A rental firm hires out drones to line crews, survey teams and film units. The pilot flies by the picture from an on-board camera and carries tools, rope or instruments to places a vehicle can't reach. The firm needs a large first-person-view quadcopter that lifts real cargo and survives customers who didn't pay for it.

Units come back with chipped propellers, cracked arms and dust in everything. A depot must put one back on the shelf the same day, with hand tools and no soldering or gluing. Customers set the craft down on gravel and stubble, in dry weather.

The firm already owns the battery packs, cargo straps and 17 inch propeller cases, and the craft must suit them. Some cargo needs power from the craft. Ready to fly, it must stand on the loading bed of the firm's vans. This is a middle-priced product: cost counts, but a cheap craft that drops its load costs more.

| Need | Target or limit |
|---|---|
| Volume | 400 a year |
| Propellers | 17 inch |
| Cargo | 8 kg, slung below on two 25 mm webbing straps |
| Static thrust | 80 N per rotor |
| Hover with full cargo | at least 8 minutes |
| Batteries | two 8-cell packs, 29.6 V nominal, 2.5 kg together, XT90 plugs |
| Power for cargo | two XT60 outlets at battery voltage, 20 A each |
| Mass without batteries | 4.0 kg at most |
| Size ready to fly, propellers turning | 1,250 wide, 1,150 long, 250 mm high at most |
| Camera tilt | from level to at least 35° up |
| Depot repair | propeller or complete arm changed with hand tools, no soldering or gluing |

**Design reasoning**

**What 8 kg asks of each rotor**

1. *Load cases.* My mass estimate is 5.0 kg, so the craft takes off at 5.0 + 2.5 + 8 = 15.5 kg. Hover needs 15.5 × 9.81 / 4 = 38 N a rotor. Full thrust is 4 × 80 = 320 N, or 21 m/s² on the whole craft, and the cargo then pulls 8 × 20.6 = 165 N on its straps. Without cargo, full thrust gives 320 / 7.5 = 43 m/s², which loads the packs and camera most. Hover is the continuous case and sizes the motor's heating. Full thrust sizes the structure.

2. *Direct drive.* I estimate 0.8 N m at 6,000 rpm in hover and 1.7 N m at 8,800 rpm for 80 N. A geared motor could be smaller, but adds a gearbox that dust would wear. An outrunner with a 70 × 10 mm stator, rated at 1.1 N m and 2.2 N m peak, covers both cases. At 400 rpm/V it gives 0.024 N m/A, so full thrust takes about 71 A of motor current. Its back-EMF is 8,800 / 400 = 22 V, which leaves 5 V for losses under an estimated 27 V from loaded packs.

**Keeping blades, packs and body apart**

3. *Motor positions.* The motors stand at x ±345 and y ±250 mm. Neighbouring discs clear by 500 − 432 = 68 mm, and a lane of 690 − 432 = 258 mm stays open for the body. A 500 mm square would shrink that lane to 68 mm and put the front corners of a 188 mm deck under the blades. A 690 mm square fits the length limit, but lengthens the arms by 49 to 63 mm and raises their root moment by at least 15%.

4. *Three plates.* The 4 mm bottom and middle plates hold the arms, 24 mm apart. A 3 mm deck, 188 mm wide, carries the packs above the electronics. The cargo straps pass through bottom-plate slots 150 mm fore and aft of the rotors' centre, so the load hangs centrally.

5. *Phenolic laminate for plates and arms.* It routs from sheet without tooling and insulates beside live boards. Carbon fibre laminate is about six times stiffer, but it costs more and conducts. The arms are softer for it, and the mass came out too high: both stay open below.

**Arms that break and get changed**

6. *A bonded box.* A solid 30 × 21 mm bar has 1.4 times the stiffness, at twice the weight, and no room for motor leads. Instead a pocketed 10 mm beam, two 3 mm rails and a 3 mm strip make a box 30 × 21 mm. At the strip's nut hole, 235 mm from the motor, 80 N gives 18.8 N m. With I = 15,200 mm⁴ on the net section, that is about 14 MPa, before the local peak at the hole's edge.

7. *A fixed, bolted root.* A folding hinge would save storage space that nobody asked for, and add play where the moment is 80 × 0.318 = 25 N m. An aluminium channel is bonded over each root. Its posts make a solid column between the plates for two M5 bolts. The arm's forked end stops on a standoff, which locates it. All four arms use the same pieces, but their leads pass the posts on mirrored sides, so the depot stocks one spare for each diagonal.

8. *Guards on legs.* Each nylon motor guard stands on an 80 mm nylon leg, held by the guard's own two screws. On the guards alone the belly would be 1 mm off the ground. It would touch down on gravel, and a loaded craft would start from its cargo, where it could tip off with blades turning. The legs lift the belly to 81 mm and the blades to 140 mm, so the craft starts beside its cargo, with the slack straps under its belly. A 220 mm video antenna would then reach 303 mm; a 130 mm one keeps the height to 245 mm. The motor screws pass through the guard and bear on the beam, so creeping nylon can't loosen a motor.

**Carrying 80 N from blade to arm**

9. *Lift.* It goes from the propeller nut into the 10 mm shaft, then through an end screw and washer into the lower bearing. A wave spring preloads both bearings with 44 N, so the lower one sees 80 + 44 = 124 N, against a static rating of about 1.3 kN for a 6900.

10. *Torque.* It bypasses the shaft. The magnet ring turns the cap, and two 3 mm pins at 9 mm radius turn the propeller. At peak each pin carries 2.2 / (2 × 0.009) = 122 N. One M10 nut frees a propeller.

11. *Propellers.* They are three-bladed, 432 mm across, moulded in glass-filled nylon, and of two hands. Motors on one diagonal turn the same way, so the torques cancel.

**A picture that stays put**

12. *Camera.* It pivots between two cheeks, and screws in arc slots allow 0 to 40°. Two 60 N wave washers at 12 mm radius hold 2 × 60 × 0.2 × 0.012 = 0.29 N m at a friction of 0.2. The 40 g camera, at most 15 mm off balance, needs 0.04 × 43 × 0.015 = 0.026 N m at full thrust without cargo.

**Feeding 320 A without soldering at the depot**

13. *Supply.* Full thrust with both outlets loaded draws an estimated 4 × 68 + 2 × 22 + 1 = 317 A. That is 159 A through each XT90 inlet, against 180 A peak. At the motors' rated torque it is 4 × 33 + 45 = 177 A, or 89 A each, too near their 90 A continuous rating to pass on estimates: the currents and the packs' sharing have to be measured, and the motors' continuous current capped to suit. The battery, outlet and speed-controller supply leads all plug into one heavy-copper board.

14. *Speed controllers.* Four 100 A units sit between the arm roots, each with its fan under a window in the middle plate. Phase leads run inside the arms to bullet plugs, reached through a belly window.

15. *Slack.* Battery leads and tail harness hang in loops, so the deck tips up before anything is unplugged. The video transmitter and receiver sit in a tray under the tail, which also splints the deck there.

**Making**

- Plates, cheeks, beams, rails, strips: routed phenolic laminate.
- Root blocks: milled 6061. Standoffs: turned 6061. Motor bases and bell caps: turned, then milled 6061.
- Rotor rings: turned mild steel. Shafts: turned, broached, hardened and ground 420 stainless.
- Propellers, guards, legs, cuffs, collars: injection-moulded PA6-GF30. Four of each guard, leg, cuff and collar per craft make 1,600 a year, enough to share out a mould.
- Tail tray: printed PA12, one per craft.
- Bought: wound stators, magnets, bearings, speed controllers, camera, radios, antennas, plugs and screws. The three circuit boards are our own.

**Assembly**

1. Build and balance the bells; fit them to the motor bases.
2. Bond the arms, slide on cuff and collar, bond the root block, then fit motor, guard and leg.
3. Fit speed controllers, regulator and standoffs to the bottom plate.
4. Add the middle plate with its power board.
5. Slide in each arm until its fork stops, and bolt it before the next.
6. Plug in the leads; add flight controller, camera and deck.
7. Fit the video antenna, then the propellers by hand of rotation.

To change an arm, unplug three bullets through the belly, undo two bolts and slide it out. The bolts go back with fresh threadlocker, itself an adhesive, so they must give way to bolts with a dry locking patch.

**Check against the brief**

- 17 inch propellers: met, 432 mm. Whether the firm's cases take three blades has to be asked.
- Cargo, 8 kg: to be tested. The slots, 28 mm long for the 25 mm straps, take 165 / 4 = 41 N each; plate stress is estimated at 26 MPa.
- Thrust, 80 N: to be tested. Torque is 1.7 of 2.2 N m available; voltage is tighter, at an estimated 25.6 of 27 V.
- Hover, 8 minutes: to be tested. Shaft power is 4 × 0.8 × 628 = 2.0 kW, or 270 Wh before losses, and both outlets add 2 × 20 × 29.6 × 8 / 60 = 158 Wh.
- Batteries: met for voltage and plugs, with two XT90 inlets. The firm must still give the packs' size, their capacity for the hover, and whether each can supply 159 A.
- Cargo power: met, 22 A at each outlet against 20 A asked.
- Mass, 4.0 kg: missed. Rotors, stators and arms, 4 × (255 + 230 + 300), plus 970 for plates, 440 for electrics, 100 for legs, 40 for the camera and 350 for leads (5 m of 12 AWG in the arms at 43 g/m, and 135 g of others) make about 5,040 g. Carbon fibre plates and arms, half as thick but 1.12 times as dense, would turn 1,400 g of laminate into 1,400 × 0.5 × 1.12 = 780 g; the other 420 g, plus what the changes below add, must come off motors, propellers and leads. All this, and the plates' insulation from the live boards, has to be worked out, and it costs more.
- Size: met, about 1,122 × 940 × 245 mm, including the antenna, of 1,250 × 1,150 × 250 mm allowed.
- Camera tilt: met, 0 to 40° where level to 35° is asked.
- Depot repair: met for propellers, with one nut each; open for complete arms until their bolts need no threadlocker. A cracked beam alone can't be changed, because it is bonded.
- Volume, 400 a year: the processes suit it. Bells and propellers are balanced by hand.
- Cost: not costed; a unit cost at 400 a year has to be worked out before release.

Weak spots that stay open:

- The arms may ring near 30 Hz, which needs a flight test; the lighter arms have to be worked out for stiffness too.
- Stubble over 81 mm reaches the belly, and over 140 mm the blades, so it has to be trodden down first. The firm must say how tall its stubble stands: longer legs need a lower antenna, as only 5 mm of height is left. The slack cargo straps must lie clear of the legs, or they could tip the craft at take-off; a clip that holds them there has to be designed. A sideways landing levers on a leg and twists its arm, which needs a drop test.
- The motors are open and not for rain. Dust gets in too, and only the bearings are shielded: a dust test must show which parts need screens.
- With one pack plugged in, the other inlet is live. An ideal diode behind each must keep idle pins dead, as a dropped tool could short a pack; its heat at 159 A and a path for braking current have to be worked out.
- The speed controllers have no fuses, since a blown one would drop the craft. Each needs one that opens only on a dead short, when its drive is lost anyway and fire threatens; its rating has to be tested.

The model that follows has no diodes, controller fuses, strap clip, patch bolts or lighter parts yet. Diodes, fuses and the clip hold up its release for safety, patch bolts for depot repair, and the lighter frame, motors, propellers and leads for mass.

design.py (build123d, millimetres) builds the pieces and their assembly, and ends with product, the parts list, where each made piece names the folder of its shop programs. Its other words: bodies: what moves as one, the first standing still; joins: how the copies of a body hold; joints: a tree, each at 0 in the pose drawn; holds_by: the pair that keeps a setting, or hand, or load; flexible: thin and springy; stops: copies that meet at the end of a range; cables: drawn only; order: each copy with the way it comes from, and how far; show: about six seconds of the product at work; in_place: wound, tied or threaded where it sits; yearly: how many are made in a year; spec: the ratings, loads, sizes and flows of such a product; drives: what moves each axis; tools: tool points with their payload; balances: it walks, flies, swims or balances; tolerances: datums, sizes and fits that matter, by piece. Part 1 of 2:

FILE: design.py
"""17 inch FPV quadcopter. The nose points to -y; the craft's own left is +x."""
import math

from build123d import *


# ---- Layout
MOTOR_X, MOTOR_Y = 345, 250
FRONT_SWEEP, REAR_SWEEP = 25, 36
CW, CCW = -1, 1
ROTORS = [  # name, side, end, hand, angle of one blade
    ("front left rotor", 1, -1, CW, 66),
    ("front right rotor", -1, -1, CCW, 15),
    ("rear right rotor", -1, 1, CW, 104),
    ("rear left rotor", 1, 1, CCW, 84),
]
CLEAR = {2: 2.4, 2.5: 2.9, 3: 3.4, 4: 4.5}  # ISO 273 clearance holes
PITCH = {2: 0.4, 2.5: 0.45, 3: 0.5, 4: 0.7, 5: 0.8, 10: 1.5}
SINK = 2.24  # ISO 10642 head, in thread diameters
DRILL_POINT = 0.3  # of a drill's diameter
FIT, MOULD_FIT = 0.1, 0.2  # play a side, in cut and in moulded seats
PRESS = 0.025
LEAD_IN = 0.5

# ---- Heights
PLATE_T, DECK_T = 4, 3
LEG_H = 80
BOTTOM_Z = LEG_H + 1
ARM_Z = BOTTOM_Z + PLATE_T
ARM_SEAT = ARM_Z - LEG_H  # guard and collar are drawn from the guard's underside
BLOCK_H = 24
MIDDLE_Z = ARM_Z + BLOCK_H
BAY_Z = MIDDLE_Z + PLATE_T
DECK_Z = LEG_H + 60
DECK_TOP = DECK_Z + DECK_T

# ---- Arm; stations are measured from the motor's axis
ARM_W, BEAM_T, ARM_H = 30, 10, 21
ARM_L = 362
PAD_D, PAD_BLEND, PAD_HOLE_D = 56, 12, 24
MOTOR_SQUARE = 30  # motor foot: four M4 on a 30 mm square
BEAM_POCKET, BEAM_POCKET_W, BEAM_FLOOR = (36, 304), 17, 2
VENT_AT, VENT_D = 76, 6  # lets the propeller's wash in to the phase leads
STRIP_FROM, STRIP_TO, STRIP_T = 42, 296, 3  # the box section ends bonded in the root block
RAIL_Y, RAIL_T, GROOVE_DEEP = 11.5, 3, 1
RAIL_H = ARM_H - BEAM_T - STRIP_T + 2 * GROOVE_DEEP
CUFF_AT, CUFF_L, CUFF_WALL = 45, 23, 1.7
BLOCK_AT, BLOCK_TO, BLOCK_W, BLOCK_LIFT, BLOCK_EDGE, POST_D = 250, 355.5, 35, 0.5, 1, 10
BLOCK_WINDOW, BLOCK_WINDOW_W = (325, 341), 26  # under the middle plate
SLEEVE_SCREW_AT, COLLAR_SCREW_AT = 235, 266
SET_SCREW_AT, SET_SCREW_D = 286, 3  # they centre the block while its adhesive cures
ROOT_BOLTS, ROOT_HOLE = (318, 348), 5.1  # M5 in close holes
ROOT_STANDOFF_AT, FORK_PLAY = 360, 0.1  # the beam's forked end stops on a standoff
BAND_AT, BAND_L, COLLAR_AT, COLLAR_END = 216, 8, 246, 277
COLLAR_STEPS = [  # from, to, width, underside, top
    (BAND_AT, BAND_AT + BAND_L, 38, 1, 30),
    (BAND_AT + 1, COLLAR_AT + 1, 35, 2.5, 28.5),
    (COLLAR_AT, COLLAR_END, 41, 2, 32),
]
COLLAR_PARTING, COLLAR_EDGE, COLLAR_SEAT_W = 16, 1.5, 9
DRAFT, CORE_DRAFT = 1, 0.6
SHUT_OFF = 4  # the lean of faces where a mould's halves shut on each other
GUARD_H, GUARD_WALL, GUARD_FLOOR, GUARD_EDGE = 21, 2.2, 2.2, 1.5
LOBE_R, WAIST_R, LOBE_W, LOBE_BLEND = 44, 40.5, 48, 2
GUARD_BOSS_D, GUARD_RIB, GUARD_RIB_H, DRAIN_D, DRAIN_R = 12.5, 1.6, 12, 8, 33.5
GUARD_SCREWS, GUARD_SCREW_BOSS_D = [(0, 21), (0, -21)], 11
LEG_D, LEG_WALL, LEG_FLANGE_D, LEG_FLANGE_T = 26, 2, 56, 3
HEAD_HOLE = {3: 6.4, 4: 8.4}  # for button heads

# ---- Motor, 24 slots and 28 poles
MOTOR_Z = ARM_Z + BEAM_T
BASE_D, FOOT_D, BASE_T, BASE_RIM = 72, 54, 6, 2.5
BASE_WINDOW, BASE_SPOKE, LEAD_NOTCH_W, WINDOW_R = (15.5, 33), 9, 16, 3
TUBE_D, SEAT_D, TUBE_H, STEP_D = 28, 26, 32, 20
BEARING_BORE, BEARING_D, BEARING_W, INNER_RING_D = 10, 22, 6, 13.8  # 6900
BALL_D, BALL_TRACK_R = 3.2, (BEARING_BORE + BEARING_D) / 4
BEARING_SEAT_D = BEARING_D - 0.02  # N7: the aluminium grips the ring to 95 C, and retaining compound beyond
JOURNAL_D = BEARING_BORE - 0.01  # the middle of g6: the wave spring slides the inner ring
BEARING_Z = (3, TUBE_H - BEARING_W)
STATOR_D, STATOR_H, STATOR_Z, TEETH = 70, 10, 20, 24
YOKE_D, YOKE_T, TOOTH_W, SHOE_T, SLOT_GAP = 50, 2.4, 3.7, 1.2, 2  # 1.5 T in the teeth, 1.4 T in the yoke
STATOR_HUB_D, STATOR_SPOKES, STATOR_SPOKE_W = 28.5, 6, 1.6
COIL_FROM, COIL_TO, COIL_W, COIL_OVERHANG = 25.5, 33.3, (6.2, 8.2), 3
BELL_D, BELL_Z, RING_H, RING_BORE, RING_EDGE = 78, 16, 19, 75, 0.3
SPIGOT_H, SPIGOT_BORE, CAP_RIM_H, CAP_WEB, CAP_H, CAP_EDGE = 6.5, 72, 11.5, 3.5, 16.5, 1
CAP_Z = BELL_Z + RING_H - SPIGOT_H
CAP_WINDOW, CAP_SPOKES, CAP_SPOKE_W, CAP_CONE_D = (16, 35), 6, 5, 31
POLES, MAGNET_W, MAGNET_H, MAGNET_T, GLUE_GAP = 28, 6, 11, 2, 0.05
COMB_H = 2  # the spigot's fingers space the magnets
SHAFT_D, SHAFT_COLLAR_D, SHAFT_TOP, SHAFT_THREAD_L = 10, 13.5, 45, 18
SHAFT_HOLLOW_D, SHAFT_HOLLOW_L = 5.2, 55
KEY_AF, KEY_DEEP = 5.1, 7  # a 5 mm hexagon key holds the shaft against the lock nut
RELIEF_W, RELIEF_DEEP = 1.5, 0.3
SPRING_BORE, SPRING_D, SPRING_H = 10.2, 13.5, 2.2  # wave spring, 5 long when free: 44 N on the bearings
SHAFT_END = BEARING_Z[0]
SHAFT_COLLAR_TOP = CAP_Z + CAP_RIM_H - CAP_WEB - TUBE_H
END_WASHER_D, END_WASHER_T = 14, 1
PIN_D, PIN_L, PIN_R = 3, 12, 9
PINS = [(0, PIN_R), (0, -PIN_R)]
PIN_SEAT_D, PIN_SEAT_L, PIN_DRILL_D = 2.98, 6.5, 2.8
TAP_DEEP, TAP_DRILL_DEEP = 10, 13  # blind M4 holes

# ---- Propeller, 17 x 6 inch
PROP_R, HUB_D, HUB_H, HUB_BORE = 216, 27, 17, 10.02  # the bore is reamed, to centre it on the shaft
HUB_CORE_D, ROOT_BLEND = 9.5, 2
GATE_WEB = 2  # the melt enters all round through a web in the bore, which is drilled out
PROP_Z = CAP_Z + CAP_H
HUB_POCKETS, HUB_POCKET_D, HUB_ROOF = 12, 3.4, 3
BLADES, BLADE_Z, EDGE_LAND, TIP_R = 3, 8, 0.6, 11
PITCH_AXIS = -1  # where every chord passes through BLADE_Z
BLADE_ROWS = [  # radius, trailing edge, leading edge, blade angle, thickness, its share above the chord
    (9, -10, 10, 20, 6, 0.5),
    (22, -11, 11, 23, 6, 0.6),
    (40, -15, 14, 23, 5.5, 0.75),
    (62, -21, 18, 19, 4.3, 0.85),
    (86, -22, 19, 15.5, 3.6, 0.85),
    (112, -21, 18, 12, 3, 0.85),
    (138, -19, 17, 10, 2.6, 0.85),
    (164, -16, 15, 8.5, 2.1, 0.85),
    (190, -12, 12, 7.5, 1.7, 0.85),
    (217, -7, 8, 6.5, 1.4, 0.85),
]
AEROFOIL = [(0, 0), (0.04, 0.5), (0.12, 0.8), (0.3, 1), (0.5, 0.9), (0.75, 0.53), (1, 0)]  # chord, thickness

# ---- Body plates. Outlines are the +x half, as x, y, corner radius
NOSE = [(20, -285, 4), (24, -294, 4), (35, -294, 5)]
DECK_OUTLINE = NOSE + [(39, -242, 6), (56, -232, 8), (59, -150, 20), (70, -137, 10), (94, -128, 8), (94, 89, 8),
                       (57, 108, 10), (54, 192, 10), (38, 206, 12), (32, 262, 40), (28, 378, 6), (11, 378, 2), (11, 349, 4)]
MIDDLE_OUTLINE = [(86, -134, 8), (103, -101, 10), (103, 64, 8), (86, 91, 6), (68, 93, 8), (46, 66, 10)]
BOTTOM_OUTLINE = NOSE + [(36, -252, 10), (55, -233, 8), (58, -160, 20), (86, -135, 8), (108, -94, 10), (108, 30, 20), (98, 62, 20),
                         (80, 92, 20), (55, 110, 15), (55, 175, 40), (60, 218, 20), (38, 284, 12)]
SLOT_R = 4
DECK_SLOTS = [  # x, from y, to y, width; mirrored
    (17, -107, -24, 13), (17, 10, 94, 13), (47, -45, 26, 13), (67, -114, -73, 11), (67, -46, -26, 9), (67, 5, 80, 11),
    (85, -110, -70, 7), (85, -62, -26, 7), (85, 6, 70, 7), (47, -226, -134, 8), (49, 102, 188, 3),
    (17, -133, -121, 13), (19, 99, 109, 15), (19, 160, 176, 15), (10, 186, 190, 11),
    (0, -100, -52, 4.5), (0, 26, 44, 4.5), (0, 50, 66, 4.5), (0, 72, 84, 4.5), (0, 90, 101, 4.5),
    (0, -165, -145, 60), (0, 118, 126, 56), (0, 140, 150, 14), (0, 272, 338, 20),
]
DECK_HOLES = [  # x, y, diameter; mirrored
    (0, 0, 9), (0, -40, 8), (0, -188, 6), (26, -3, 6), (0, -17, 4), (0, -116, 4), (33, -87, 4), (53, -87, 4), (60, -7, 4),
    (9, -201, 5), (9, -218, 5), (9, -238, 5), (25, -219, 4), (0, -253, 4), (11, -265, 4), (0, -278, 4), (36, 52, 3), (52, 58, 3), (0, 236, 3),
]
MIDDLE_SLOTS = [(76, 2, 28, 36), (72, -102, -76, 40), (0, 24, 50, 60), (0, -16, 8, 34), (0, -88, -70, 24)]
BOTTOM_SLOTS = [(0, -276, -240, 24), (0, -228, -184, 58), (0, -176, -128, 64), (80, -98, -77, 36), (0, -72, -4, 76), (64, -2, 22, 36),
                (0, 20, 46, 54), (0, 62, 106, 84), (0, 126, 186, 64), (0, 194, 258, 68), (0, 264, 276, 20)]
STRAP_AT, STRAP_SLOT = (44, 150), (5, 28)  # two 25 mm cargo straps, fore and aft of the rotors' centre
STANDOFF_D = 8
LONG_STANDOFFS = [(29, -288), (33, -238), (41, 115), (19, 269)]
SHORT_STANDOFFS = [(84, -121), (87, -10), (82, 82)]
PRESS_NUT_SHANK = 1.5
PRESS_NUTS = {3: dict(hole=4.2, d=5.6, h=1.5), 5: dict(hole=6.9, d=9.5, h=3)}  # KF2 broaching nuts

# ---- Camera
CAMERA_Y, CAMERA_Z, CAMERA_TILT = -275, LEG_H + 32, 40
CAMERA_W, CAMERA_H, CAMERA_AHEAD, CAMERA_BEHIND = 38, 34, 8, 18
LENS_STEPS = [(22, 18), (28, 27), (25, 31), (27, 37)]  # diameter, reach from the pivot
LOCK_R, WAVE_T = 12, 0.5
CHEEK_T, CHEEK_FROM, CHEEK_TO, CHEEK_BOW, RELIEF_D = 3, -284, -243, 4, 3
CHEEK_X = (CAMERA_W + CHEEK_T) / 2
TAB_L, TAB_SHORT, BOTTOM_TABS, TOP_TAB = 8, 0.2, (-274, -252), -252
TAB_PLAY, DOG_BONE_D, CHEEK_NIP = 0.05, 2.6, 0.04  # the deck nips the cheeks
CHEEK_WINDOW = (-252, LEG_H + 43, 8, 16)  # y, z, width, height

# ---- Electrics
STACK_Y, STACK_SQUARE, SMALL_SQUARE, SPARE_Y = -45, 30.5, 20, -114  # 30.5 and 20 mm board patterns
SPACER_D, SPACER_H, NUT_H = 6, 4, 2.4
BOARD_T, BOARD_R, BOARD_HOLE = 1.6, 4, 3.2
POWER_W, POWER_FROM, POWER_TO, POWER_T = 98, -27, 77, 2  # from the stack's centre
POWER_SCREW_AT = (26.5, 13.5)
FUSE_AT, USB_AT = (44.5, -4), (18, -39)  # both are reached through slots of the deck
POWER_Z = BAY_Z + SPACER_H
POWER_TOP = POWER_Z + POWER_T
GROMMET_Z, GROMMET_H, GROMMET_WAIST = POWER_TOP + NUT_H + SPACER_H, 7, 4
CONTROLLER_W = 52
CONTROLLER_Z = GROMMET_Z + (GROMMET_H - BOARD_T) / 2
CONTROLLER_PLUG_AT, PLUG_Z = 5.5, CONTROLLER_Z + BOARD_T + 1.5  # either side of an edge's middle
REGULATOR_Y, REGULATOR_W, REGULATOR_L, REGULATOR_HOLES = -207, 84, 42, (74, 32)
REGULATOR_Z = ARM_Z + SPACER_H
REGULATOR_PLUG_AT = 7
ESC_W, ESC_L, ESC_H, ESC_SCREWS = 28, 50, 8, 34
ESC_X, ESC_Y = 65, {-1: -57, 1: -27.5}  # front, rear
FIN_COUNT, FIN_T, FIN_H, FIN_L, FAN_W, FAN_H = 11, 0.8, 7, 38, 25, 6
ESC_PHASE_PITCH, BULLET_D, BULLET_L = 7, 6.5, 8
ESC_POWER_X, ESC_POST_H, ESC_SIGNAL_Y = 19, 3, 8
AIR_WAY = (46, 88, 20)  # from x, to x, width: the middle plate's window over each fan
PHASE_D, PHASE_PITCH, PHASE_Y = 4.5, 4.8, 7.6
PHASE_Z = MOTOR_Z + PHASE_PITCH / 2
ESC_LEAD_D, BATTERY_LEAD_D, OUTLET_LEAD_D = 4.5, 6.5, 5.5
DRIVE_SOCKET_X, OUTLET_SOCKET_X, INLET_SOCKET_X, INLET_OVERHANG = 45, 33, 11.5, 12.6
TIE_W, TIE_T = 3.6, 1
MOUNT_W, MOUNT_H, MOUNT_TUNNEL = 19, 4.6, 3
HARNESS_TIE_Y = 203
XT90 = dict(at=(38, 168), body=(11, 22), proud=9, pins=11, pin=4.5, screws=30, below=14)
XT60 = dict(at=(20, 232), body=(12, 18), proud=2, pins=7.2, pin=3.5, screws=25, below=11)
XT90_LINE = dict(body=(10.4, 21), pins=10.9, pin=4.5, nose=10, socket=27, legs=24.65, hole=3.8, plug=20)  # XT90PW-M on the board, XT90H-F on the leads
XT60_LINE = dict(body=(8.2, 15.6), pins=7.2, pin=3.5, nose=7.5, socket=10, legs=7.9, hole=2.7, plug=22)  # XT60PW-F on the board, XT60H-M on the leads
PLUG_FLANGE_T, PLUG_PLAY, SHROUD_T = 4, 0.2, 1

# ---- Tail
TRAY_OUTLINE = [(38, 206, 1), (32, 262, 40), (28, 378, 6)]
TRAY_H, TRAY_WALL, TRAY_FLOOR_FROM = 20, 2, 258
TRAY_Z = DECK_Z - TRAY_H
TRAY_SCREWS = [(32, 213), (25, 295), (23, 350)]  # the front pair makes the tray a splint for the deck's tail
TRAY_BOSS_D, INSERT_D, INSERT_L = 9, 4, 4
VTX_Y, VTX_W, VTX_L, VTX_H = 303, 25, 41, 13.5
RECEIVER_AT, RECEIVER_SIZE, TAPE_T = (-8, 336), (20, 13, 4), 1
MAST_AT, MAST_LEAN, MAST_MOUNT_W, MAST_MOUNT_T, MAST_PANEL = (0, 364, LEG_H + 62), 50, 20, 8, 2.5
SMA_D, SMA_PITCH, SMA_AF, SMA_L, SMA_NUT_H = 6.35, 0.706, 8, 8, 2  # SMA, 1/4-36 UNS
PLUG_L, PLUG_D, STEM_D, STEM_L, BOOT_D, BOOT_L = 20, 10, 6.5, 72, 8.5, 28
NECK_R, NECK_BEND, HEAD_D, HEAD_H = 22, 28, 46, 24
DIPOLE_AT, DIPOLE_LEAN, DIPOLE_SPLAY = (36, 372, LEG_H + 66), 38, 10
DIPOLE_HALF, DIPOLE_D, DIPOLE_BODY_D, DIPOLE_BODY = 78, 2.5, 6, (-22, 0)
STUB_AT, STUB_SWEEP, STUB_RISE, STUB_D, STUB_L, STUB_SUNK = (-28, 366, LEG_H + 53), 24, 14, 6, 40, 6
SOCKET_D, DIPOLE_LUG = 10, (-16, -6)
COAX_D, COAX_Y, COAX_HOLE = 2.5, 335, 4

ON_FLOOR = (Align.CENTER, Align.CENTER, Align.MIN)
HANGING = (Align.CENTER, Align.CENTER, Align.MAX)
FLIP = Rot(180, 0, 0)


# ---------------------------------------------------------------- places
def both_sides(points):
    return [(side * p[0], *p[1:]) for p in points for side in ((1, -1) if p[0] else (1,))]


def square(width, length=None, y=0):
    return both_sides([(width / 2, y + end * (length or width) / 2) for end in (-1, 1)])


def arm_place(side, end):
    sweep = math.radians(FRONT_SWEEP if end < 0 else REAR_SWEEP)
    heading = math.degrees(math.atan2(-end * math.sin(sweep), -side * math.cos(sweep)))
    return Location((side * MOTOR_X, end * MOTOR_Y, 0), (0, 0, heading))


def point(place, *local):
    return (place * Pos(*local)).position


def socket_place(line, x, y, facing):
    """A socket that lies on the power board: z points to its plug, from the face where the two meet."""
    return Location(Plane((x, y, POWER_TOP + line["body"][0] / 2), x_dir=(0, 0, 1), z_dir=facing))


ARMS = [arm_place(side, end) for _, side, end, _, _ in ROTORS]
STATORS = [arm * Pos(0, 0, MOTOR_Z) for arm in ARMS]
BELLS = [Location((side * MOTOR_X, end * MOTOR_Y, MOTOR_Z), (0, 0, angle)) for _, side, end, _, angle in ROTORS]
ESCS = [Location((side * ESC_X, ESC_Y[end], ARM_Z), (0, 0, 0 if side > 0 else 180)) for _, side, end, _, _ in ROTORS]
BOLT_HOLES = [tuple(point(arm, s, 0, 0))[:2] for arm in ARMS for s in ROOT_BOLTS]
ROOT_STANDOFFS = [tuple(point(arm, ROOT_STANDOFF_AT, 0, 0))[:2] for arm in ARMS]
ESC_HOLES = [tuple(point(esc, end * ESC_SCREWS / 2, 0, 0))[:2] for esc in ESCS for end in (-1, 1)]
DRIVE_SOCKETS = [socket_place(XT60_LINE, side * DRIVE_SOCKET_X, ESC_Y[end], (side, 0, 0)) for _, side, end, _, _ in ROTORS]
OUTLET_SOCKETS = [socket_place(XT60_LINE, side * OUTLET_SOCKET_X, STACK_Y + POWER_TO, (0, 1, 0)) for side in (1, -1)]
INLET_SOCKETS = [socket_place(XT90_LINE, side * INLET_SOCKET_X, STACK_Y + POWER_TO + INLET_OVERHANG, (0, 1, 0)) for side in (1, -1)]
STACK_HOLES = square(STACK_SQUARE, y=STACK_Y)
POWER_HOLES = STACK_HOLES + both_sides([POWER_SCREW_AT])
REGULATOR_SCREWS = square(*REGULATOR_HOLES, y=REGULATOR_Y)
PLUG_SCREWS = [(x, y + end * plug["screws"] / 2) for plug in (XT90, XT60) for x, y in both_sides([plug["at"]]) for end in (-1, 1)]
CAMERA = Pos(0, CAMERA_Y, CAMERA_Z)
CAMERA_SCREWS = [CAMERA * Pos(side * (CAMERA_W / 2 + CHEEK_T), y, 0) * Rot(0, 90 * side, 0) for side in (1, -1) for y in (0, LOCK_R)]
MAST = Pos(*MAST_AT) * Rot(-MAST_LEAN, 0, 0)
DIPOLE = Pos(*DIPOLE_AT) * Rot(-DIPOLE_LEAN, 0, 0) * Rot(0, -DIPOLE_SPLAY, 0)
STUB = Pos(*STUB_AT) * Rot(0, 0, -STUB_SWEEP) * Rot(0, STUB_RISE - 90, 0)


# ---------------------------------------------------------------- shared features
def outline(half):
    corners = half + [(-x, y, r) for x, y, r in reversed(half)]
    with BuildSketch() as sketch:
        Polygon(*[(x, y) for x, y, _ in corners], align=None)
        for x, y, r in corners:
            fillet(sketch.vertices().sort_by_distance((x, y, 0))[0], r)
    return sketch.sketch


def slots(rows):
    with BuildSketch() as sketch:
        shapes = []
        for x, y0, y1, width in both_sides(rows):
            narrow, long = sorted((width, y1 - y0))
            with Locations((x, (y0 + y1) / 2)):
                if narrow > 2 * SLOT_R + 1:
                    shapes.append(RectangleRounded(width, y1 - y0, max(SLOT_R, min(narrow / 2 - 1.5, 6)), mode=Mode.PRIVATE))
                else:
                    shapes.append(SlotOverall(long, narrow, rotation=0 if long == width else 90, mode=Mode.PRIVATE))
        add(shapes)
    return sketch.sketch


def discs(rows, z=0):
    with BuildSketch(Plane.XY.offset(z)) as sketch:
        add([Pos(x, y) * Circle(diameter / 2, mode=Mode.PRIVATE) for x, y, diameter in rows])
    return sketch.sketch


def mortises(stations):
    """Square-ended, with a dog-bone at each corner."""
    width, length = CHEEK_T + 2 * FIT, TAB_L + TAB_PLAY
    with BuildSketch() as sketch:
        with Locations(*both_sides([(CHEEK_X, y) for y in stations])):
            Rectangle(width, length - DOG_BONE_D)
            with GridLocations(0, length - DOG_BONE_D, 1, 2):
                SlotCenterToCenter(width, DOG_BONE_D)
    return sketch.sketch


def strap_slots():
    (x, y), (width, length) = STRAP_AT, STRAP_SLOT
    return slots([(x, end * y - length / 2, end * y + length / 2, width) for end in (-1, 1)])


def holes(points, diameter, depth):
    with Locations(*[(x, y, 0) for x, y in points]):
        Cylinder(diameter / 2, depth, align=ON_FLOOR, mode=Mode.SUBTRACT)


def sunk_holes(points, thread, depth, diameter=None):
    """Clearance holes, countersunk from below."""
    holes(points, diameter or CLEAR[thread], depth)
    with Locations(*[(x, y, 0) for x, y in points]):
        Cone(SINK * thread / 2, 1, SINK * thread / 2 - 1, align=ON_FLOOR, mode=Mode.SUBTRACT)


def section(profile):
    """Half a section, as radius and height, to revolve about z."""
    with BuildSketch(Plane.XZ) as sketch:
        Polygon(*profile, align=None)
    return sketch.sketch


def blind_m4(z, way):
    core = (4 - PITCH[4]) / 2
    steps = [(0, 0), (2, 0), (2, TAP_DEEP), (core, TAP_DEEP), (core, TAP_DRILL_DEEP), (0, TAP_DRILL_DEEP + DRILL_POINT * 2 * core)]
    return section([(r, z + way * deep) for r, deep in steps])


def spoke_windows(radii, spokes, width, start):
    with BuildSketch() as sketch:
        Circle(radii[1])
        Circle(radii[0], mode=Mode.SUBTRACT)
        with PolarLocations(radii[1] / 2 + 1, spokes, start):
            Rectangle(radii[1], width, mode=Mode.SUBTRACT)
        fillet(sketch.vertices(), WINDOW_R)
    return sketch.sketch


def block(plane, width, height, radius=0):
    with BuildSketch(plane) as sketch:
        RectangleRounded(width, height, radius) if radius else Rectangle(width, height)
    return sketch.sketch


def plug_section(plug, grow=0):
    """An XT housing: the pointed end is minus."""
    width, length = (size + 2 * grow for size in plug["body"])
    with BuildSketch() as sketch:
        Rectangle(width, length)
        chamfer(sketch.vertices().group_by(Axis.Y)[-1 if plug is XT90 else 0], width / 4)
        fillet(sketch.vertices(), 1.5 + grow)
    return sketch.sketch


# ---------------------------------------------------------------- body plates
def make_deck():
    screws = [(x, y, CLEAR[thread]) for thread, points in ((4, both_sides(LONG_STANDOFFS + SHORT_STANDOFFS)), (3, both_sides(TRAY_SCREWS)), (2.5, PLUG_SCREWS))
              for x, y in points]
    with BuildPart() as deck:
        extrude(outline(DECK_OUTLINE), DECK_T)
        extrude([Pos(x, y) * plug_section(plug, PLUG_PLAY).face() for plug in (XT90, XT60) for x, y in both_sides([plug["at"]])], DECK_T, mode=Mode.SUBTRACT)
        extrude(discs(both_sides(DECK_HOLES) + screws), DECK_T, mode=Mode.SUBTRACT)
        extrude(slots(DECK_SLOTS), DECK_T, mode=Mode.SUBTRACT)
        extrude(mortises([TOP_TAB]), DECK_T, mode=Mode.SUBTRACT)
    return deck.part


def make_middle_plate():
    start, end, width = AIR_WAY
    air_ways = [((start + end) / 2, y - width / 2, y + width / 2, end - start) for y in ESC_Y.values()]
    with BuildPart() as plate:
        extrude(outline(MIDDLE_OUTLINE), PLATE_T)
        extrude(slots(MIDDLE_SLOTS + air_ways), PLATE_T, mode=Mode.SUBTRACT)
        holes(BOLT_HOLES, PRESS_NUTS[5]["hole"], PLATE_T)
        holes(ROOT_STANDOFFS, 4 + FIT, PLATE_T)
        holes(POWER_HOLES + square(SMALL_SQUARE, y=SPARE_Y), CLEAR[3], PLATE_T)
        sunk_holes(both_sides(SHORT_STANDOFFS), 4, PLATE_T)
    return plate.part


def make_bottom_plate():
    with BuildPart() as plate:
        extrude(outline(BOTTOM_OUTLINE), PLATE_T)
        extrude(slots(BOTTOM_SLOTS), PLATE_T, mode=Mode.SUBTRACT)
        extrude(strap_slots(), PLATE_T, mode=Mode.SUBTRACT)
        extrude(mortises(BOTTOM_TABS), PLATE_T, mode=Mode.SUBTRACT)
        sunk_holes(BOLT_HOLES, 5, PLATE_T, ROOT_HOLE)
        sunk_holes(both_sides(LONG_STANDOFFS) + ROOT_STANDOFFS, 4, PLATE_T)
        sunk_holes(ESC_HOLES + REGULATOR_SCREWS, 3, PLATE_T)
    return plate.part


def make_camera_cheek():
    """Lies flat, with the camera's pivot at the origin and the craft's y along x."""
    low, high = ARM_Z - CAMERA_Z, DECK_Z + CHEEK_NIP - CAMERA_Z
    front, back = CHEEK_FROM - CAMERA_Y, CHEEK_TO - CAMERA_Y
    tabs = [(y - CAMERA_Y, low, TAB_SHORT - PLATE_T) for y in BOTTOM_TABS] + [(TOP_TAB - CAMERA_Y, high, DECK_T - TAB_SHORT)]
    with BuildPart() as cheek:
        with BuildSketch():
            with BuildLine():
                Polyline((front, high), (back, high), (back, low), (front, low))
                SagittaArc((front, low), (front, high), CHEEK_BOW)
            make_face()
            for x, root, reach in tabs:
                with Locations((x, root + reach / 2)):
                    Rectangle(TAB_L, abs(reach))
                with Locations(*[(x + side * (TAB_L + RELIEF_D) / 2, root) for side in (-1, 1)]):
                    Circle(RELIEF_D / 2, mode=Mode.SUBTRACT)
            Circle(1.5 + FIT / 2, mode=Mode.SUBTRACT)
            SlotArc(Edge.make_circle(LOCK_R, start_angle=-CAMERA_TILT, end_angle=0), 3 + FIT, mode=Mode.SUBTRACT)
            with Locations((CHEEK_WINDOW[0] - CAMERA_Y, CHEEK_WINDOW[1] - CAMERA_Z)):
                SlotOverall(CHEEK_WINDOW[3], CHEEK_WINDOW[2], rotation=90, mode=Mode.SUBTRACT)
        extrude(amount=CHEEK_T)
    return cheek.part


def standoff(length):
    with BuildPart() as post:
        Cylinder(STANDOFF_D / 2, length, align=ON_FLOOR)
        chamfer(post.edges().filter_by(GeomType.CIRCLE), LEAD_IN)
        revolve(blind_m4(0, 1), mode=Mode.SUBTRACT)
        revolve(blind_m4(length, -1), mode=Mode.SUBTRACT)
        if length < 2 * TAP_DRILL_DEEP + 2:
            holes([(0, 0)], 4 - PITCH[4], length)
    return post.part


def make_long_standoff():
    return standoff(DECK_Z - ARM_Z)


def make_short_standoff():
    return standoff(DECK_Z - BAY_Z)


def make_root_standoff():
    return standoff(BLOCK_H)


# ---------------------------------------------------------------- arms
def rail_grooves(z):
    with BuildSketch(Plane.XY.offset(z)) as sketch:
        with Locations(*[((STRIP_FROM + STRIP_TO) / 2, side * RAIL_Y) for side in (-1, 1)]):
            SlotCenterToCenter(STRIP_TO - STRIP_FROM, RAIL_T + 2 * FIT)
    return sketch.sketch


def beam_pocket(z):
    with BuildSketch(Plane.XY.offset(z)) as sketch:
        with Locations((sum(BEAM_POCKET) / 2, 0)):
            SlotOverall(BEAM_POCKET[1] - BEAM_POCKET[0], BEAM_POCKET_W)
    return sketch.sketch


def make_arm_beam():
    with BuildPart() as beam:
        with BuildSketch() as plan:
            Circle(PAD_D / 2)
            Rectangle(ARM_L, ARM_W, align=(Align.MIN, Align.CENTER))
            fillet(plan.vertices().filter_by_position(Axis.X, 1, PAD_D / 2 - 1), PAD_BLEND)
            chamfer(plan.vertices().group_by(Axis.X)[-1], 2)
            SlotCenterPoint((ARM_L, 0), (ROOT_STANDOFF_AT, 0), STANDOFF_D + FORK_PLAY, mode=Mode.SUBTRACT)
            chamfer(plan.vertices().group_by(Axis.X)[-1].sort_by(Axis.Y)[1:3], 2 * LEAD_IN)
        extrude(amount=BEAM_T)
        extrude(beam_pocket(BEAM_FLOOR), BEAM_T, mode=Mode.SUBTRACT)
        extrude(rail_grooves(BEAM_T), -GROOVE_DEEP, mode=Mode.SUBTRACT)
        holes([(0, 0)], PAD_HOLE_D, BEAM_T)
        holes(square(MOTOR_SQUARE) + [(VENT_AT, 0)], CLEAR[4], BEAM_T)
        holes(GUARD_SCREWS, 3, BEAM_T)
        holes([(s, 0) for s in ROOT_BOLTS], ROOT_HOLE, BEAM_T)
    return beam.part


def make_arm_rail():
    with BuildPart() as rail:
        Box(STRIP_TO - STRIP_FROM, RAIL_H, RAIL_T, align=Align.MIN)
    return rail.part


def make_arm_strip():
    with BuildPart() as strip:
        Box(STRIP_TO - STRIP_FROM, ARM_W, STRIP_T, align=(Align.MIN, Align.CENTER, Align.MIN))
        extrude(Pos(-STRIP_FROM, 0) * rail_grooves(0), GROOVE_DEEP, mode=Mode.SUBTRACT)
        for station, diameter in ((VENT_AT, VENT_D), (SLEEVE_SCREW_AT, PRESS_NUTS[3]["hole"]), (COLLAR_SCREW_AT, POST_D + FIT)):
            holes([(station - STRIP_FROM, 0)], diameter, STRIP_T)
    return strip.part


def block_window():
    return slots([(0, BLOCK_WINDOW[0] - BLOCK_AT, BLOCK_WINDOW[1] - BLOCK_AT, BLOCK_WINDOW_W)]).rotate(Axis.Z, -90)


def make_root_block():
    """A channel bonded on the strip and the beam's sides. A boss keys it to the strip, and two posts bear on the beam with the phase leads beside them."""
    length = BLOCK_TO - BLOCK_AT
    boss, posts = (COLLAR_SCREW_AT - BLOCK_AT, 0), [(s - BLOCK_AT, 0) for s in ROOT_BOLTS]
    with BuildPart() as root:
        with Locations((0, 0, BLOCK_LIFT)):
            Box(length, BLOCK_W, BLOCK_H - BLOCK_LIFT, align=(Align.MIN, Align.CENTER, Align.MIN))
        top = root.faces().sort_by(Axis.Z)[-1]
        chamfer(top.edges(), BLOCK_EDGE)
        Box(length, ARM_W + 2 * FIT, ARM_H + FIT, align=(Align.MIN, Align.CENTER, Align.MIN), mode=Mode.SUBTRACT)
        for places, foot in (([boss], ARM_H - STRIP_T), (posts, BEAM_T)):
            with Locations(*[(x, y, foot) for x, y in places]):
                Cylinder(POST_D / 2, ARM_H + FIT - foot, align=ON_FLOOR)
        extrude(block_window(), BLOCK_H, mode=Mode.SUBTRACT)
        holes([boss], 4, BLOCK_H)
        holes(posts, ROOT_HOLE, BLOCK_H)
        with Locations((SET_SCREW_AT - BLOCK_AT, 0, BEAM_T / 2)):
            Cylinder(SET_SCREW_D / 2, BLOCK_W, rotation=(90, 0, 0), mode=Mode.SUBTRACT)
    return root.part


def collar_skin():
    """The collar without its bore; the origin lies under the band's outer face."""
    with BuildPart() as skin:
        for start, end, width, low, high in COLLAR_STEPS:
            with BuildPart() as step:
                plan = block(Plane(origin=((start + end) / 2 - BAND_AT, 0, COLLAR_PARTING)), end - start, width)
                extrude(plan, high - COLLAR_PARTING, taper=DRAFT)
                extrude(plan, COLLAR_PARTING - low, dir=(0, 0, -1), taper=DRAFT)
                edges = step.edges().filter_by(Axis.X).group_by(Axis.Z)
                fillet(edges[0] + edges[-1], COLLAR_EDGE)
        for station, thread, seat in ((SLEEVE_SCREW_AT, 3, ARM_SEAT + ARM_H), (COLLAR_SCREW_AT, 4, ARM_SEAT + BLOCK_H)):
            extrude(discs([(station - BAND_AT, 0, CLEAR[thread])], seat), ARM_SEAT, taper=-DRAFT, mode=Mode.SUBTRACT)
    return skin.part


def collar_bore(past=1):
    """What the side core forms: the way for the arm and the socket for the root block, each with a flat seat under its screw."""
    step, length = BLOCK_AT - BAND_AT, COLLAR_END - BAND_AT + past
    with BuildPart() as bore:
        extrude(block(Plane.YZ.shift_origin((0, 0, ARM_SEAT + ARM_H / 2)).offset(-1), ARM_W + 2 * MOULD_FIT, ARM_H + 2 * MOULD_FIT), step + 1, taper=-CORE_DRAFT)
        extrude(block(Plane.YZ.shift_origin((0, 0, ARM_SEAT + BLOCK_H / 2 - MOULD_FIT)).offset(step), BLOCK_W + 2 * MOULD_FIT, BLOCK_H + 5 * MOULD_FIT),
                length - step, taper=-CORE_DRAFT)
        for start, station, z in ((-1, SLEEVE_SCREW_AT, ARM_SEAT + ARM_H), (step, COLLAR_SCREW_AT, ARM_SEAT + BLOCK_H)):
            with Locations((start, 0, z)):
                Box(station - BAND_AT - start + COLLAR_SEAT_W / 2, COLLAR_SEAT_W, 1, align=(Align.MIN, Align.CENTER, Align.MIN), mode=Mode.SUBTRACT)
    return bore.part


def make_root_collar():
    skin, bore = collar_skin(), collar_bore()
    with BuildPart() as collar:
        add(skin)
        add(bore, mode=Mode.SUBTRACT)
    return collar.part


def cuff_skin():
    with BuildPart() as skin:
        extrude(block(Plane.YZ, ARM_W + 2 * (MOULD_FIT + CUFF_WALL), ARM_H + 2 * (MOULD_FIT + CUFF_WALL), 1.2), CUFF_L, taper=-CORE_DRAFT)
    return skin.part


def make_arm_cuff():
    skin = cuff_skin()
    with BuildPart() as cuff:
        add(skin)
        extrude(block(Plane.YZ, ARM_W + 2 * MOULD_FIT, ARM_H + 2 * MOULD_FIT), CUFF_L, taper=-CORE_DRAFT, mode=Mode.SUBTRACT)
    return cuff.part


def lobes(inset):
    with BuildSketch(Plane.XY.offset(GUARD_H)) as sketch:
        Rectangle(2 * LOBE_R + 2, LOBE_W - 2 * inset)
        Rectangle(LOBE_W - 2 * inset, 2 * LOBE_R + 2)
        Circle(LOBE_R - inset, mode=Mode.INTERSECT)
        Circle(WAIST_R - inset)
        fillet(sketch.vertices().filter_by(lambda v: min(abs(v.X), abs(v.Y)) > 1), LOBE_BLEND)
    return sketch.sketch


def guard_skin():
    """The guard as the cavity forms it, with the pockets that centre its leg."""
    with BuildPart() as skin:
        extrude(lobes(0), GUARD_H, dir=(0, 0, -1), taper=DRAFT)
        chamfer(skin.edges().group_by(Axis.Z)[0], GUARD_EDGE / 2)
        holes(GUARD_SCREWS, HEAD_HOLE[3], GUARD_FLOOR)
    return skin.part


def guard_notch():
    """The arm's way through the wall. Its sides lean for the mould's shut-off"""
    with BuildPart() as notch:
        extrude(block(Plane(origin=(LOBE_R, 0, ARM_SEAT)), LOBE_R / 2, ARM_W + 2 * MOULD_FIT), GUARD_H - ARM_SEAT, taper=-SHUT_OFF)
    return notch.part


def make_motor_guard():
    """It hangs on two screws, which hold its leg too. The motor's screws pass through it and bear on the beam."""
    skin, notch = guard_skin(), guard_notch()
    floor = Plane.XY.offset(GUARD_FLOOR)
    with BuildPart() as hollow:
        extrude(lobes(GUARD_WALL), GUARD_H - GUARD_FLOOR, dir=(0, 0, -1), taper=DRAFT)
        fillet(hollow.edges().group_by(Axis.Z)[0], GUARD_WALL / 3)
    with BuildPart() as guard:
        add(skin)
        add(hollow.part, mode=Mode.SUBTRACT)
        add(notch, mode=Mode.SUBTRACT)
        with BuildSketch(floor):  # ribs that centre the guard on the arm's pad
            with PolarLocations(PAD_D / 2 + MOULD_FIT, 4, 45):
                Rectangle(WAIST_R - PAD_D / 2 - GUARD_WALL / 2, GUARD_RIB, align=(Align.MIN, Align.CENTER))
        extrude(amount=GUARD_RIB_H - GUARD_FLOOR, taper=DRAFT)
        with BuildSketch(floor):
            with Locations(*square(MOTOR_SQUARE)):
                Circle(GUARD_BOSS_D / 2)
            with Locations(*GUARD_SCREWS):
                Circle(GUARD_SCREW_BOSS_D / 2)
        extrude(amount=ARM_SEAT - GUARD_FLOOR, taper=DRAFT)
        holes(square(MOTOR_SQUARE), HEAD_HOLE[4], ARM_SEAT)
        holes(GUARD_SCREWS, CLEAR[3], ARM_SEAT)
        holes([(0, 0)], PAD_HOLE_D, ARM_SEAT)
        holes([(0, DRAIN_R), (-DRAIN_R, 0), (0, -DRAIN_R)], DRAIN_D, GUARD_FLOOR)
    return guard.part


def make_leg():
    """A cup that stands on its closed end. Its flange lies under the motor guard, with a spigot round each of the guard's screws."""
    r, rim, lean = LEG_D / 2, LEG_FLANGE_D / 2, math.tan(math.radians(DRAFT))
    foot = r - lean * (LEG_H - LEG_FLANGE_T)
    with BuildPart() as leg:
        revolve(section([(0, -LEG_H), (foot, -LEG_H), (r, -LEG_FLANGE_T), (rim - lean * LEG_FLANGE_T, -LEG_FLANGE_T), (rim, 0),
                         (r - LEG_WALL, 0), (foot - LEG_WALL, LEG_WALL - LEG_H), (0, LEG_WALL - LEG_H)]))
        with Locations(*[(x, y, 0) for x, y in GUARD_SCREWS]):
            Cylinder(HEAD_HOLE[3] / 2 - MOULD_FIT, GUARD_FLOOR - MOULD_FIT, align=ON_FLOOR)
        with Locations(*[(x, y, -LEG_FLANGE_T) for x, y in GUARD_SCREWS]):
            Cylinder(CLEAR[3] / 2, LEG_FLANGE_T + GUARD_FLOOR, align=ON_FLOOR, mode=Mode.SUBTRACT)
    return leg.part


# ---------------------------------------------------------------- motors
def make_motor_base():
    seat, step, c = BEARING_SEAT_D / 2, STEP_D / 2, LEAD_IN
    low, high = BEARING_Z[0] + BEARING_W, BEARING_Z[1]
    with BuildPart() as base:
        revolve(section([(seat + c, 0), (FOOT_D / 2, 0), (BASE_D / 2, BASE_T - BASE_RIM), (BASE_D / 2, BASE_T), (TUBE_D / 2, BASE_T),
                         (TUBE_D / 2, STATOR_Z), (SEAT_D / 2, STATOR_Z), (SEAT_D / 2, TUBE_H - c), (SEAT_D / 2 - c, TUBE_H), (seat + c, TUBE_H),
                         (seat, TUBE_H - c), (seat, high), (step, high), (step, low), (seat, low), (seat, c)]))
        extrude(spoke_windows(BASE_WINDOW, 4, BASE_SPOKE, 45), BASE_T, mode=Mode.SUBTRACT)
        with Locations((BASE_D / 2, 0, 0)):  # the phase leads leave toward the arm
            Box(BASE_D / 4, LEAD_NOTCH_W, BASE_T, align=ON_FLOOR, mode=Mode.SUBTRACT)
        holes(square(MOTOR_SQUARE), 4, BASE_T)
    return base.part


def make_stator_stack():
    with BuildPart() as stack:
        with BuildSketch():
            Circle(STATOR_D / 2)
            Circle(STATOR_D / 2 - SHOE_T, mode=Mode.SUBTRACT)
            with PolarLocations(STATOR_D / 2, TEETH, 180 / TEETH):
                Rectangle(3 * SHOE_T, SLOT_GAP, mode=Mode.SUBTRACT)
            with PolarLocations(0, TEETH):
                Rectangle((STATOR_D - SHOE_T) / 2, TOOTH_W, align=(Align.MIN, Align.CENTER))
            Circle(YOKE_D / 2)
            Circle(YOKE_D / 2 - YOKE_T, mode=Mode.SUBTRACT)
            with PolarLocations(0, STATOR_SPOKES):
                Rectangle((YOKE_D - YOKE_T) / 2, STATOR_SPOKE_W, align=(Align.MIN, Align.CENTER))
            Circle(STATOR_HUB_D / 2)
            Circle(SEAT_D / 2 + GLUE_GAP / 2, mode=Mode.SUBTRACT)
        extrude(amount=STATOR_H)
    return stack.part


def make_stator_winding():
    with BuildPart() as coil:
        for radius, width, drop in ((COIL_FROM, COIL_W[0], 0.5), (COIL_TO, COIL_W[1], 0)):
            with BuildSketch(Plane.YZ.offset(radius)):
                with Locations((0, STATOR_H / 2)):
                    SlotOverall(STATOR_H + 2 * (COIL_OVERHANG - drop), width, rotation=90)
        loft()
        Box(STATOR_D, TOOTH_W, STATOR_H, align=ON_FLOOR, mode=Mode.SUBTRACT)
    with BuildPart() as winding:
        with PolarLocations(0, TEETH):
            add(coil.part)
        revolve(section([(COIL_FROM - 1, -1), (COIL_FROM + 2, -1), (COIL_FROM + 2, -4), (COIL_FROM - 1, -4)]))  # links between the coils
    return winding.part


def make_bell_cap():
    """The finished bell is balanced to G6.3 with putty in the corner under the web, which is not drawn"""
    spigot, web, c = (RING_BORE - GLUE_GAP) / 2, CAP_RIM_H - CAP_WEB, LEAD_IN
    with BuildPart() as cap:
        revolve(section([(SPIGOT_BORE / 2, 0), (spigot - c, 0), (spigot, c), (spigot, SPIGOT_H), (BELL_D / 2, SPIGOT_H),
                         (BELL_D / 2, CAP_RIM_H - CAP_EDGE), (BELL_D / 2 - CAP_EDGE, CAP_RIM_H), (CAP_CONE_D / 2, CAP_RIM_H),
                         (HUB_D / 2, CAP_H), (SHAFT_D / 2, CAP_H), (SHAFT_D / 2, web + c), (SHAFT_D / 2 + c, web), (SPIGOT_BORE / 2, web)]))
        extrude(spoke_windows(CAP_WINDOW, CAP_SPOKES, CAP_SPOKE_W, 0), CAP_H, mode=Mode.SUBTRACT)
        with PolarLocations(RING_BORE / 2, POLES):  # a notch for each magnet
            Box(3 * MAGNET_T, MAGNET_W + FIT, COMB_H, align=ON_FLOOR, mode=Mode.SUBTRACT)
        holes(PINS, PIN_DRILL_D, CAP_H)
        with Locations(*[(x, y, CAP_H) for x, y in PINS]):  # the step keeps the pins out of the motor
            Cylinder(PIN_SEAT_D / 2, PIN_SEAT_L, align=HANGING, mode=Mode.SUBTRACT)
    return cap.part


def make_rotor_ring():
    with BuildPart() as ring:
        Cylinder(BELL_D / 2, RING_H, align=ON_FLOOR)
        holes([(0, 0)], RING_BORE, RING_H)
        chamfer(ring.edges().filter_by(GeomType.CIRCLE).group_by(Axis.Z)[-1], RING_EDGE)
    return ring.part


def make_magnet():
    outer = RING_BORE / 2 - GLUE_GAP
    with BuildPart() as magnet:
        with BuildSketch():
            Circle(outer)
            Circle(outer - MAGNET_T, mode=Mode.SUBTRACT)
            Rectangle(RING_BORE, MAGNET_W, align=(Align.MIN, Align.CENTER), mode=Mode.INTERSECT)
        extrude(amount=MAGNET_H)
    return magnet.part


def make_motor_shaft():
    """The origin is the top of the upper bearing. The lift goes from the end washer straight into the lower bearing,
    and the wave spring under the collar preloads both bearings in the same sense."""
    r, seat, neck, c = SHAFT_D / 2, (SHAFT_D + PRESS) / 2, SHAFT_D / 2 - RELIEF_DEEP, LEAD_IN
    journal, end, collar, hub = JOURNAL_D / 2, SHAFT_END - TUBE_H, SHAFT_COLLAR_TOP, PROP_Z - TUBE_H
    hollow, floor = SHAFT_HOLLOW_D / 2, SHAFT_TOP - SHAFT_HOLLOW_L
    socket = hexagon(KEY_AF, SHAFT_TOP - KEY_DEEP, KEY_DEEP)
    with BuildPart() as shaft:
        revolve(section([(0, end), (journal - c, end), (journal, end + c), (journal, SPRING_H - RELIEF_W), (neck, SPRING_H - RELIEF_W), (neck, SPRING_H),
                         (SHAFT_COLLAR_D / 2, SPRING_H), (SHAFT_COLLAR_D / 2, collar), (neck, collar), (neck, collar + RELIEF_W),
                         (seat, collar + RELIEF_W), (seat, hub - 1), (r, hub - c), (r, SHAFT_TOP - 1), (r - 1, SHAFT_TOP), (hollow + c, SHAFT_TOP),
                         (hollow, SHAFT_TOP - c), (hollow, floor), (0, floor - DRILL_POINT * SHAFT_HOLLOW_D)]))
        revolve(blind_m4(end, 1), mode=Mode.SUBTRACT)
        add(socket, mode=Mode.SUBTRACT)
    return shaft.part


def chord_point(row, y, rise=0):
    return (row[0], y, BLADE_Z + (y - PITCH_AXIS) * math.tan(math.radians(row[3])) + rise)


def blade():
    """One blade along +x, for anticlockwise turning."""
    with BuildPart() as part:
        faces = []
        for row in BLADE_ROWS:
            _, trailing, leading, angle, thickness, above = row
            deep = thickness / math.cos(math.radians(angle)) - EDGE_LAND
            with BuildLine() as foil:
                back, face = [Spline(*[chord_point(row, leading + (trailing - leading) * u, way * (EDGE_LAND / 2 + share * deep * t)) for u, t in AEROFOIL])
                              for way, share in ((1, above), (-1, 1 - above))]
                Line(back @ 0, face @ 0)
                Line(back @ 1, face @ 1)
            faces.append(Face(foil.wire()))
        loft(faces)
        with BuildSketch():
            with Locations((PROP_R, 0)):
                Rectangle(TIP_R, 3 * TIP_R)
            with Locations((PROP_R - TIP_R, 0)):
                Circle(TIP_R, mode=Mode.SUBTRACT)
        extrude(amount=HUB_H, mode=Mode.SUBTRACT)
    return part.part


def hub_cores():
    """The cored bore, and the pockets of which two take the drive pins. A pocket lies in line with the middle of each blade."""
    with BuildPart() as cores:
        extrude(discs([(0, 0, HUB_CORE_D)], HUB_H - GATE_WEB), HUB_H - GATE_WEB, dir=(0, 0, -1), taper=-CORE_DRAFT)
        with BuildSketch():
            with PolarLocations(PIN_R, HUB_POCKETS):
                Circle(HUB_POCKET_D / 2)
        extrude(amount=HUB_H - HUB_ROOF, taper=CORE_DRAFT)
    return cores.part


def propeller_skin():
    one, lean = blade(), math.tan(math.radians(CORE_DRAFT))
    with BuildPart() as skin:
        revolve(section([(0, 0), (HUB_D / 2 - lean * BLADE_Z, 0), (HUB_D / 2, BLADE_Z), (HUB_D / 2 - lean * (HUB_H - BLADE_Z), HUB_H), (0, HUB_H)]))
        with PolarLocations(0, BLADES):
            add(one)
        at_hub = lambda edge: all(abs(math.hypot(*tuple(edge @ t)[:2]) - HUB_D / 2) < 0.2 for t in (0, 0.5, 1))
        fillet(skin.edges().filter_by(GeomType.BSPLINE).filter_by(at_hub), ROOT_BLEND)
    return skin.part


def make_propeller_ccw():
    """Each one is balanced on a mandrel by scraping the heavy blades"""
    skin, cores = propeller_skin(), hub_cores()
    with BuildPart() as propeller:
        add(skin)
        add(cores, mode=Mode.SUBTRACT)
        holes([(0, 0)], HUB_BORE, HUB_H)
    return propeller.part


def make_propeller_cw():
    other = make_propeller_ccw()
    with BuildPart() as propeller:
        mirror(other, Plane.XZ)
    return propeller.part

# ---------------------------------------------------------------- tail
def make_tail_tray():
    """Hangs under the deck's tail, round the radios; built in the craft's x and y."""
    drop = Pos(0, 0, -TRAY_Z)
    mast, dipole, stub = (Plane(drop * place) for place in (MAST, DIPOLE, STUB))
    inside = [(x - TRAY_WALL, y, r) for x, y, r in TRAY_OUTLINE[:2]] + [(TRAY_OUTLINE[2][0] - TRAY_WALL, TRAY_OUTLINE[2][1] - TRAY_WALL, 4)]
    inside[0] = (inside[0][0] + 0.2, inside[0][1] - 2, 0.5)
    with BuildPart() as tray:
        extrude(outline(TRAY_OUTLINE), TRAY_H)
        extrude(Pos(0, 0, TRAY_WALL) * outline(inside), TRAY_H, mode=Mode.SUBTRACT)
        with BuildSketch():  # open under the outlets, for their leads
            add(outline([(x - 0.01, y, r) for x, y, r in inside]))
            with Locations((0, TRAY_FLOOR_FROM)):
                Rectangle(100, 200, align=(Align.CENTER, Align.MIN), mode=Mode.SUBTRACT)
        extrude(amount=TRAY_WALL, mode=Mode.SUBTRACT)
        with Locations(*both_sides(TRAY_SCREWS)):
            Cylinder(TRAY_BOSS_D / 2, TRAY_H, align=ON_FLOOR)
        with Locations(*[(x, y, TRAY_H) for x, y in both_sides(TRAY_SCREWS)]):
            Cylinder(INSERT_D / 2, INSERT_L + 3, align=HANGING, mode=Mode.SUBTRACT)
        holes(both_sides(LONG_STANDOFFS[-1:]), STANDOFF_D + 0.8, TRAY_WALL)
        holes(square(SMALL_SQUARE, y=VTX_Y), CLEAR[2], TRAY_WALL)
        # mast mount, with a hexagon pocket for the SMA bulkhead
        extrude(block(mast, MAST_MOUNT_W, MAST_MOUNT_W - 2, 2), -MAST_MOUNT_T)
        with Locations((0, TRAY_OUTLINE[2][1] - 1, 1)):
            Box(MAST_MOUNT_W, 12, 14, align=(Align.CENTER, Align.MAX, Align.MIN))
        with BuildSketch(mast.offset(-MAST_PANEL)):
            RegularPolygon(SMA_AF / 2 + 0.3, 6, major_radius=False)
        extrude(amount=-MAST_MOUNT_T - 2, mode=Mode.SUBTRACT)
        with Locations(mast):
            Cylinder(SMA_D / 2 + 0.2, MAST_PANEL, align=HANGING, mode=Mode.SUBTRACT)
        # lug for the dipole, and the hole for its lead
        with Locations(dipole.offset(DIPOLE_LUG[0])):
            Cylinder(SOCKET_D / 2, DIPOLE_LUG[1] - DIPOLE_LUG[0], align=ON_FLOOR)
        lug = dipole.offset(sum(DIPOLE_LUG) / 2).origin
        with Locations((lug.X, lug.Y, TRAY_H - 1)):
            Box(lug.X - TRAY_OUTLINE[2][0] + 1, 7, 7, align=(Align.MAX, Align.CENTER, Align.MAX))
        with Locations(dipole):
            Cylinder(DIPOLE_BODY_D / 2 + FIT, 50, mode=Mode.SUBTRACT)
        with Locations((TRAY_OUTLINE[2][0], COAX_Y, TRAY_WALL + TAPE_T + RECEIVER_SIZE[2] / 2)):
            Cylinder(COAX_HOLE / 2, 8, rotation=(0, 90, 0), mode=Mode.SUBTRACT)
        # socket for the stub antenna
        with Locations(stub.offset(-STUB_SUNK - 2)):
            Cylinder(SOCKET_D / 2, STUB_SUNK + 4, align=ON_FLOOR)
            Cylinder(1.5, 3, align=ON_FLOOR, mode=Mode.SUBTRACT)
        with Locations(stub.offset(-STUB_SUNK)):
            Cylinder(STUB_D / 2 + FIT, STUB_L, align=ON_FLOOR, mode=Mode.SUBTRACT)
    return tray.part


# ---------------------------------------------------------------- circuit boards, bare
def from_stack(points):
    return [(x, y - STACK_Y) for x, y in points]


def socket_legs(line, place):
    return from_stack([tuple(point(place, 0, end * line["pins"] / 2, -line["legs"]))[:2] for end in (-1, 1)])


def make_power_board():
    with BuildPart() as board:
        extrude(block(Plane(origin=(0, (POWER_FROM + POWER_TO) / 2, 0)), POWER_W, POWER_TO - POWER_FROM, BOARD_R), POWER_T)
        holes(from_stack(POWER_HOLES), BOARD_HOLE, POWER_T)
        for line, places in ((XT60_LINE, DRIVE_SOCKETS + OUTLET_SOCKETS), (XT90_LINE, INLET_SOCKETS)):
            holes([leg for place in places for leg in socket_legs(line, place)], line["hole"], POWER_T)
    return board.part


def make_flight_controller():
    with BuildPart() as board:
        extrude(block(Plane.XY, CONTROLLER_W, CONTROLLER_W, BOARD_R), BOARD_T)
        holes(square(STACK_SQUARE), GROMMET_WAIST, BOARD_T)
    return board.part


def make_regulator_board():
    with BuildPart() as board:
        extrude(block(Plane.XY, REGULATOR_W, REGULATOR_L, BOARD_R), BOARD_T)
        holes(square(*REGULATOR_HOLES), BOARD_HOLE, BOARD_T)
    return board.part


# ---------------------------------------------------------------- bought units
def make_speed_controller():
    """Heat sink up, with its fan on the fins; the three bullet sockets face -x."""
    fins_x, fan_z = (FIN_L - ESC_L) / 2, ESC_H + FIN_H
    with BuildPart() as esc:
        extrude(block(Plane.XY, ESC_L, ESC_W, 1), ESC_H)
        with Locations((fins_x, 0, ESC_H)):
            with GridLocations(0, (FAN_W - FIN_T) / (FIN_COUNT - 1), 1, FIN_COUNT):
                Box(FIN_L, FIN_T, FIN_H, align=ON_FLOOR)
        with Locations((fins_x, 0, fan_z)):
            Box(FAN_W, FAN_W, FAN_H, align=ON_FLOOR)
            Cylinder(FAN_W / 2 - 1, FAN_H, align=ON_FLOOR, mode=Mode.SUBTRACT)
            Cylinder(FAN_W / 5, FAN_H, align=ON_FLOOR)  # the fan's hub
        with Locations(*[Plane((-ESC_L / 2, k * ESC_PHASE_PITCH, ESC_H / 2), z_dir=(-1, 0, 0)) for k in (-1, 0, 1)]):
            Cylinder(BULLET_D / 2, BULLET_L, align=ON_FLOOR)
        with Locations(*[(ESC_POWER_X, pole * XT60_LINE["pins"] / 2, ESC_H) for pole in (-1, 1)]):
            Cylinder(ESC_LEAD_D / 2 + 0.5, ESC_POST_H, align=ON_FLOOR)
        holes([(end * ESC_SCREWS / 2, 0) for end in (-1, 1)], 3, 6)
    return esc.part


def line_connector(line, length, male):
    """Half of an XT pair, behind z = 0. The pointed end is minus: +y on a female, -y on a male."""
    pins = [(0, end * line["pins"] / 2) for end in (-1, 1)]
    with BuildPart() as body:
        for inset, reach, mode in ((0, -length, Mode.ADD), (SHROUD_T, -line["nose"], Mode.SUBTRACT) if male else (SHROUD_T, line["nose"], Mode.ADD)):
            with BuildSketch() as shape:
                Rectangle(*[size - 2 * inset for size in line["body"]])
                chamfer(shape.vertices().group_by(Axis.Y)[0 if male else -1], line["body"][0] / 4)
            extrude(amount=reach, mode=mode)
        with Locations(*pins):
            Cylinder(line["pin"] / 2, line["nose"], align=HANGING if male else ON_FLOOR, mode=Mode.ADD if male else Mode.SUBTRACT)
    return body.part


def make_tie_mount():
    with BuildPart() as mount:
        extrude(block(Plane.XY, MOUNT_W, MOUNT_W, 1.5), MOUNT_TUNNEL - TIE_T - 0.2)
        extrude(block(Plane.XY, MOUNT_W / 2, MOUNT_W / 2, 1), MOUNT_H)
        with Locations((0, 0, MOUNT_TUNNEL)):
            Box(MOUNT_W, TIE_W + 0.6, TIE_T + 0.2, align=HANGING, mode=Mode.SUBTRACT)
    return mount.part


def tie_loop(width, height):
    """Through a mount and round a row of leads; the origin lies on the roof of the mount's tunnel."""
    with BuildPart() as tie:
        with BuildSketch(Plane.XZ):
            with Locations((0, height / 2)):
                RectangleRounded(width + 2 * TIE_T, height + 2 * TIE_T, 2 + TIE_T)
                RectangleRounded(width, height, 2, mode=Mode.SUBTRACT)
            with Locations((0, height + 0.5)):
                Rectangle(5, 3.5, align=(Align.CENTER, Align.MIN))
        extrude(amount=TIE_W / 2, both=True)
    return tie.part


def make_harness_tie():
    return tie_loop(2 * CONTROLLER_PLUG_AT + 4, DECK_Z - MOUNT_TUNNEL - PLUG_Z + 1.3)
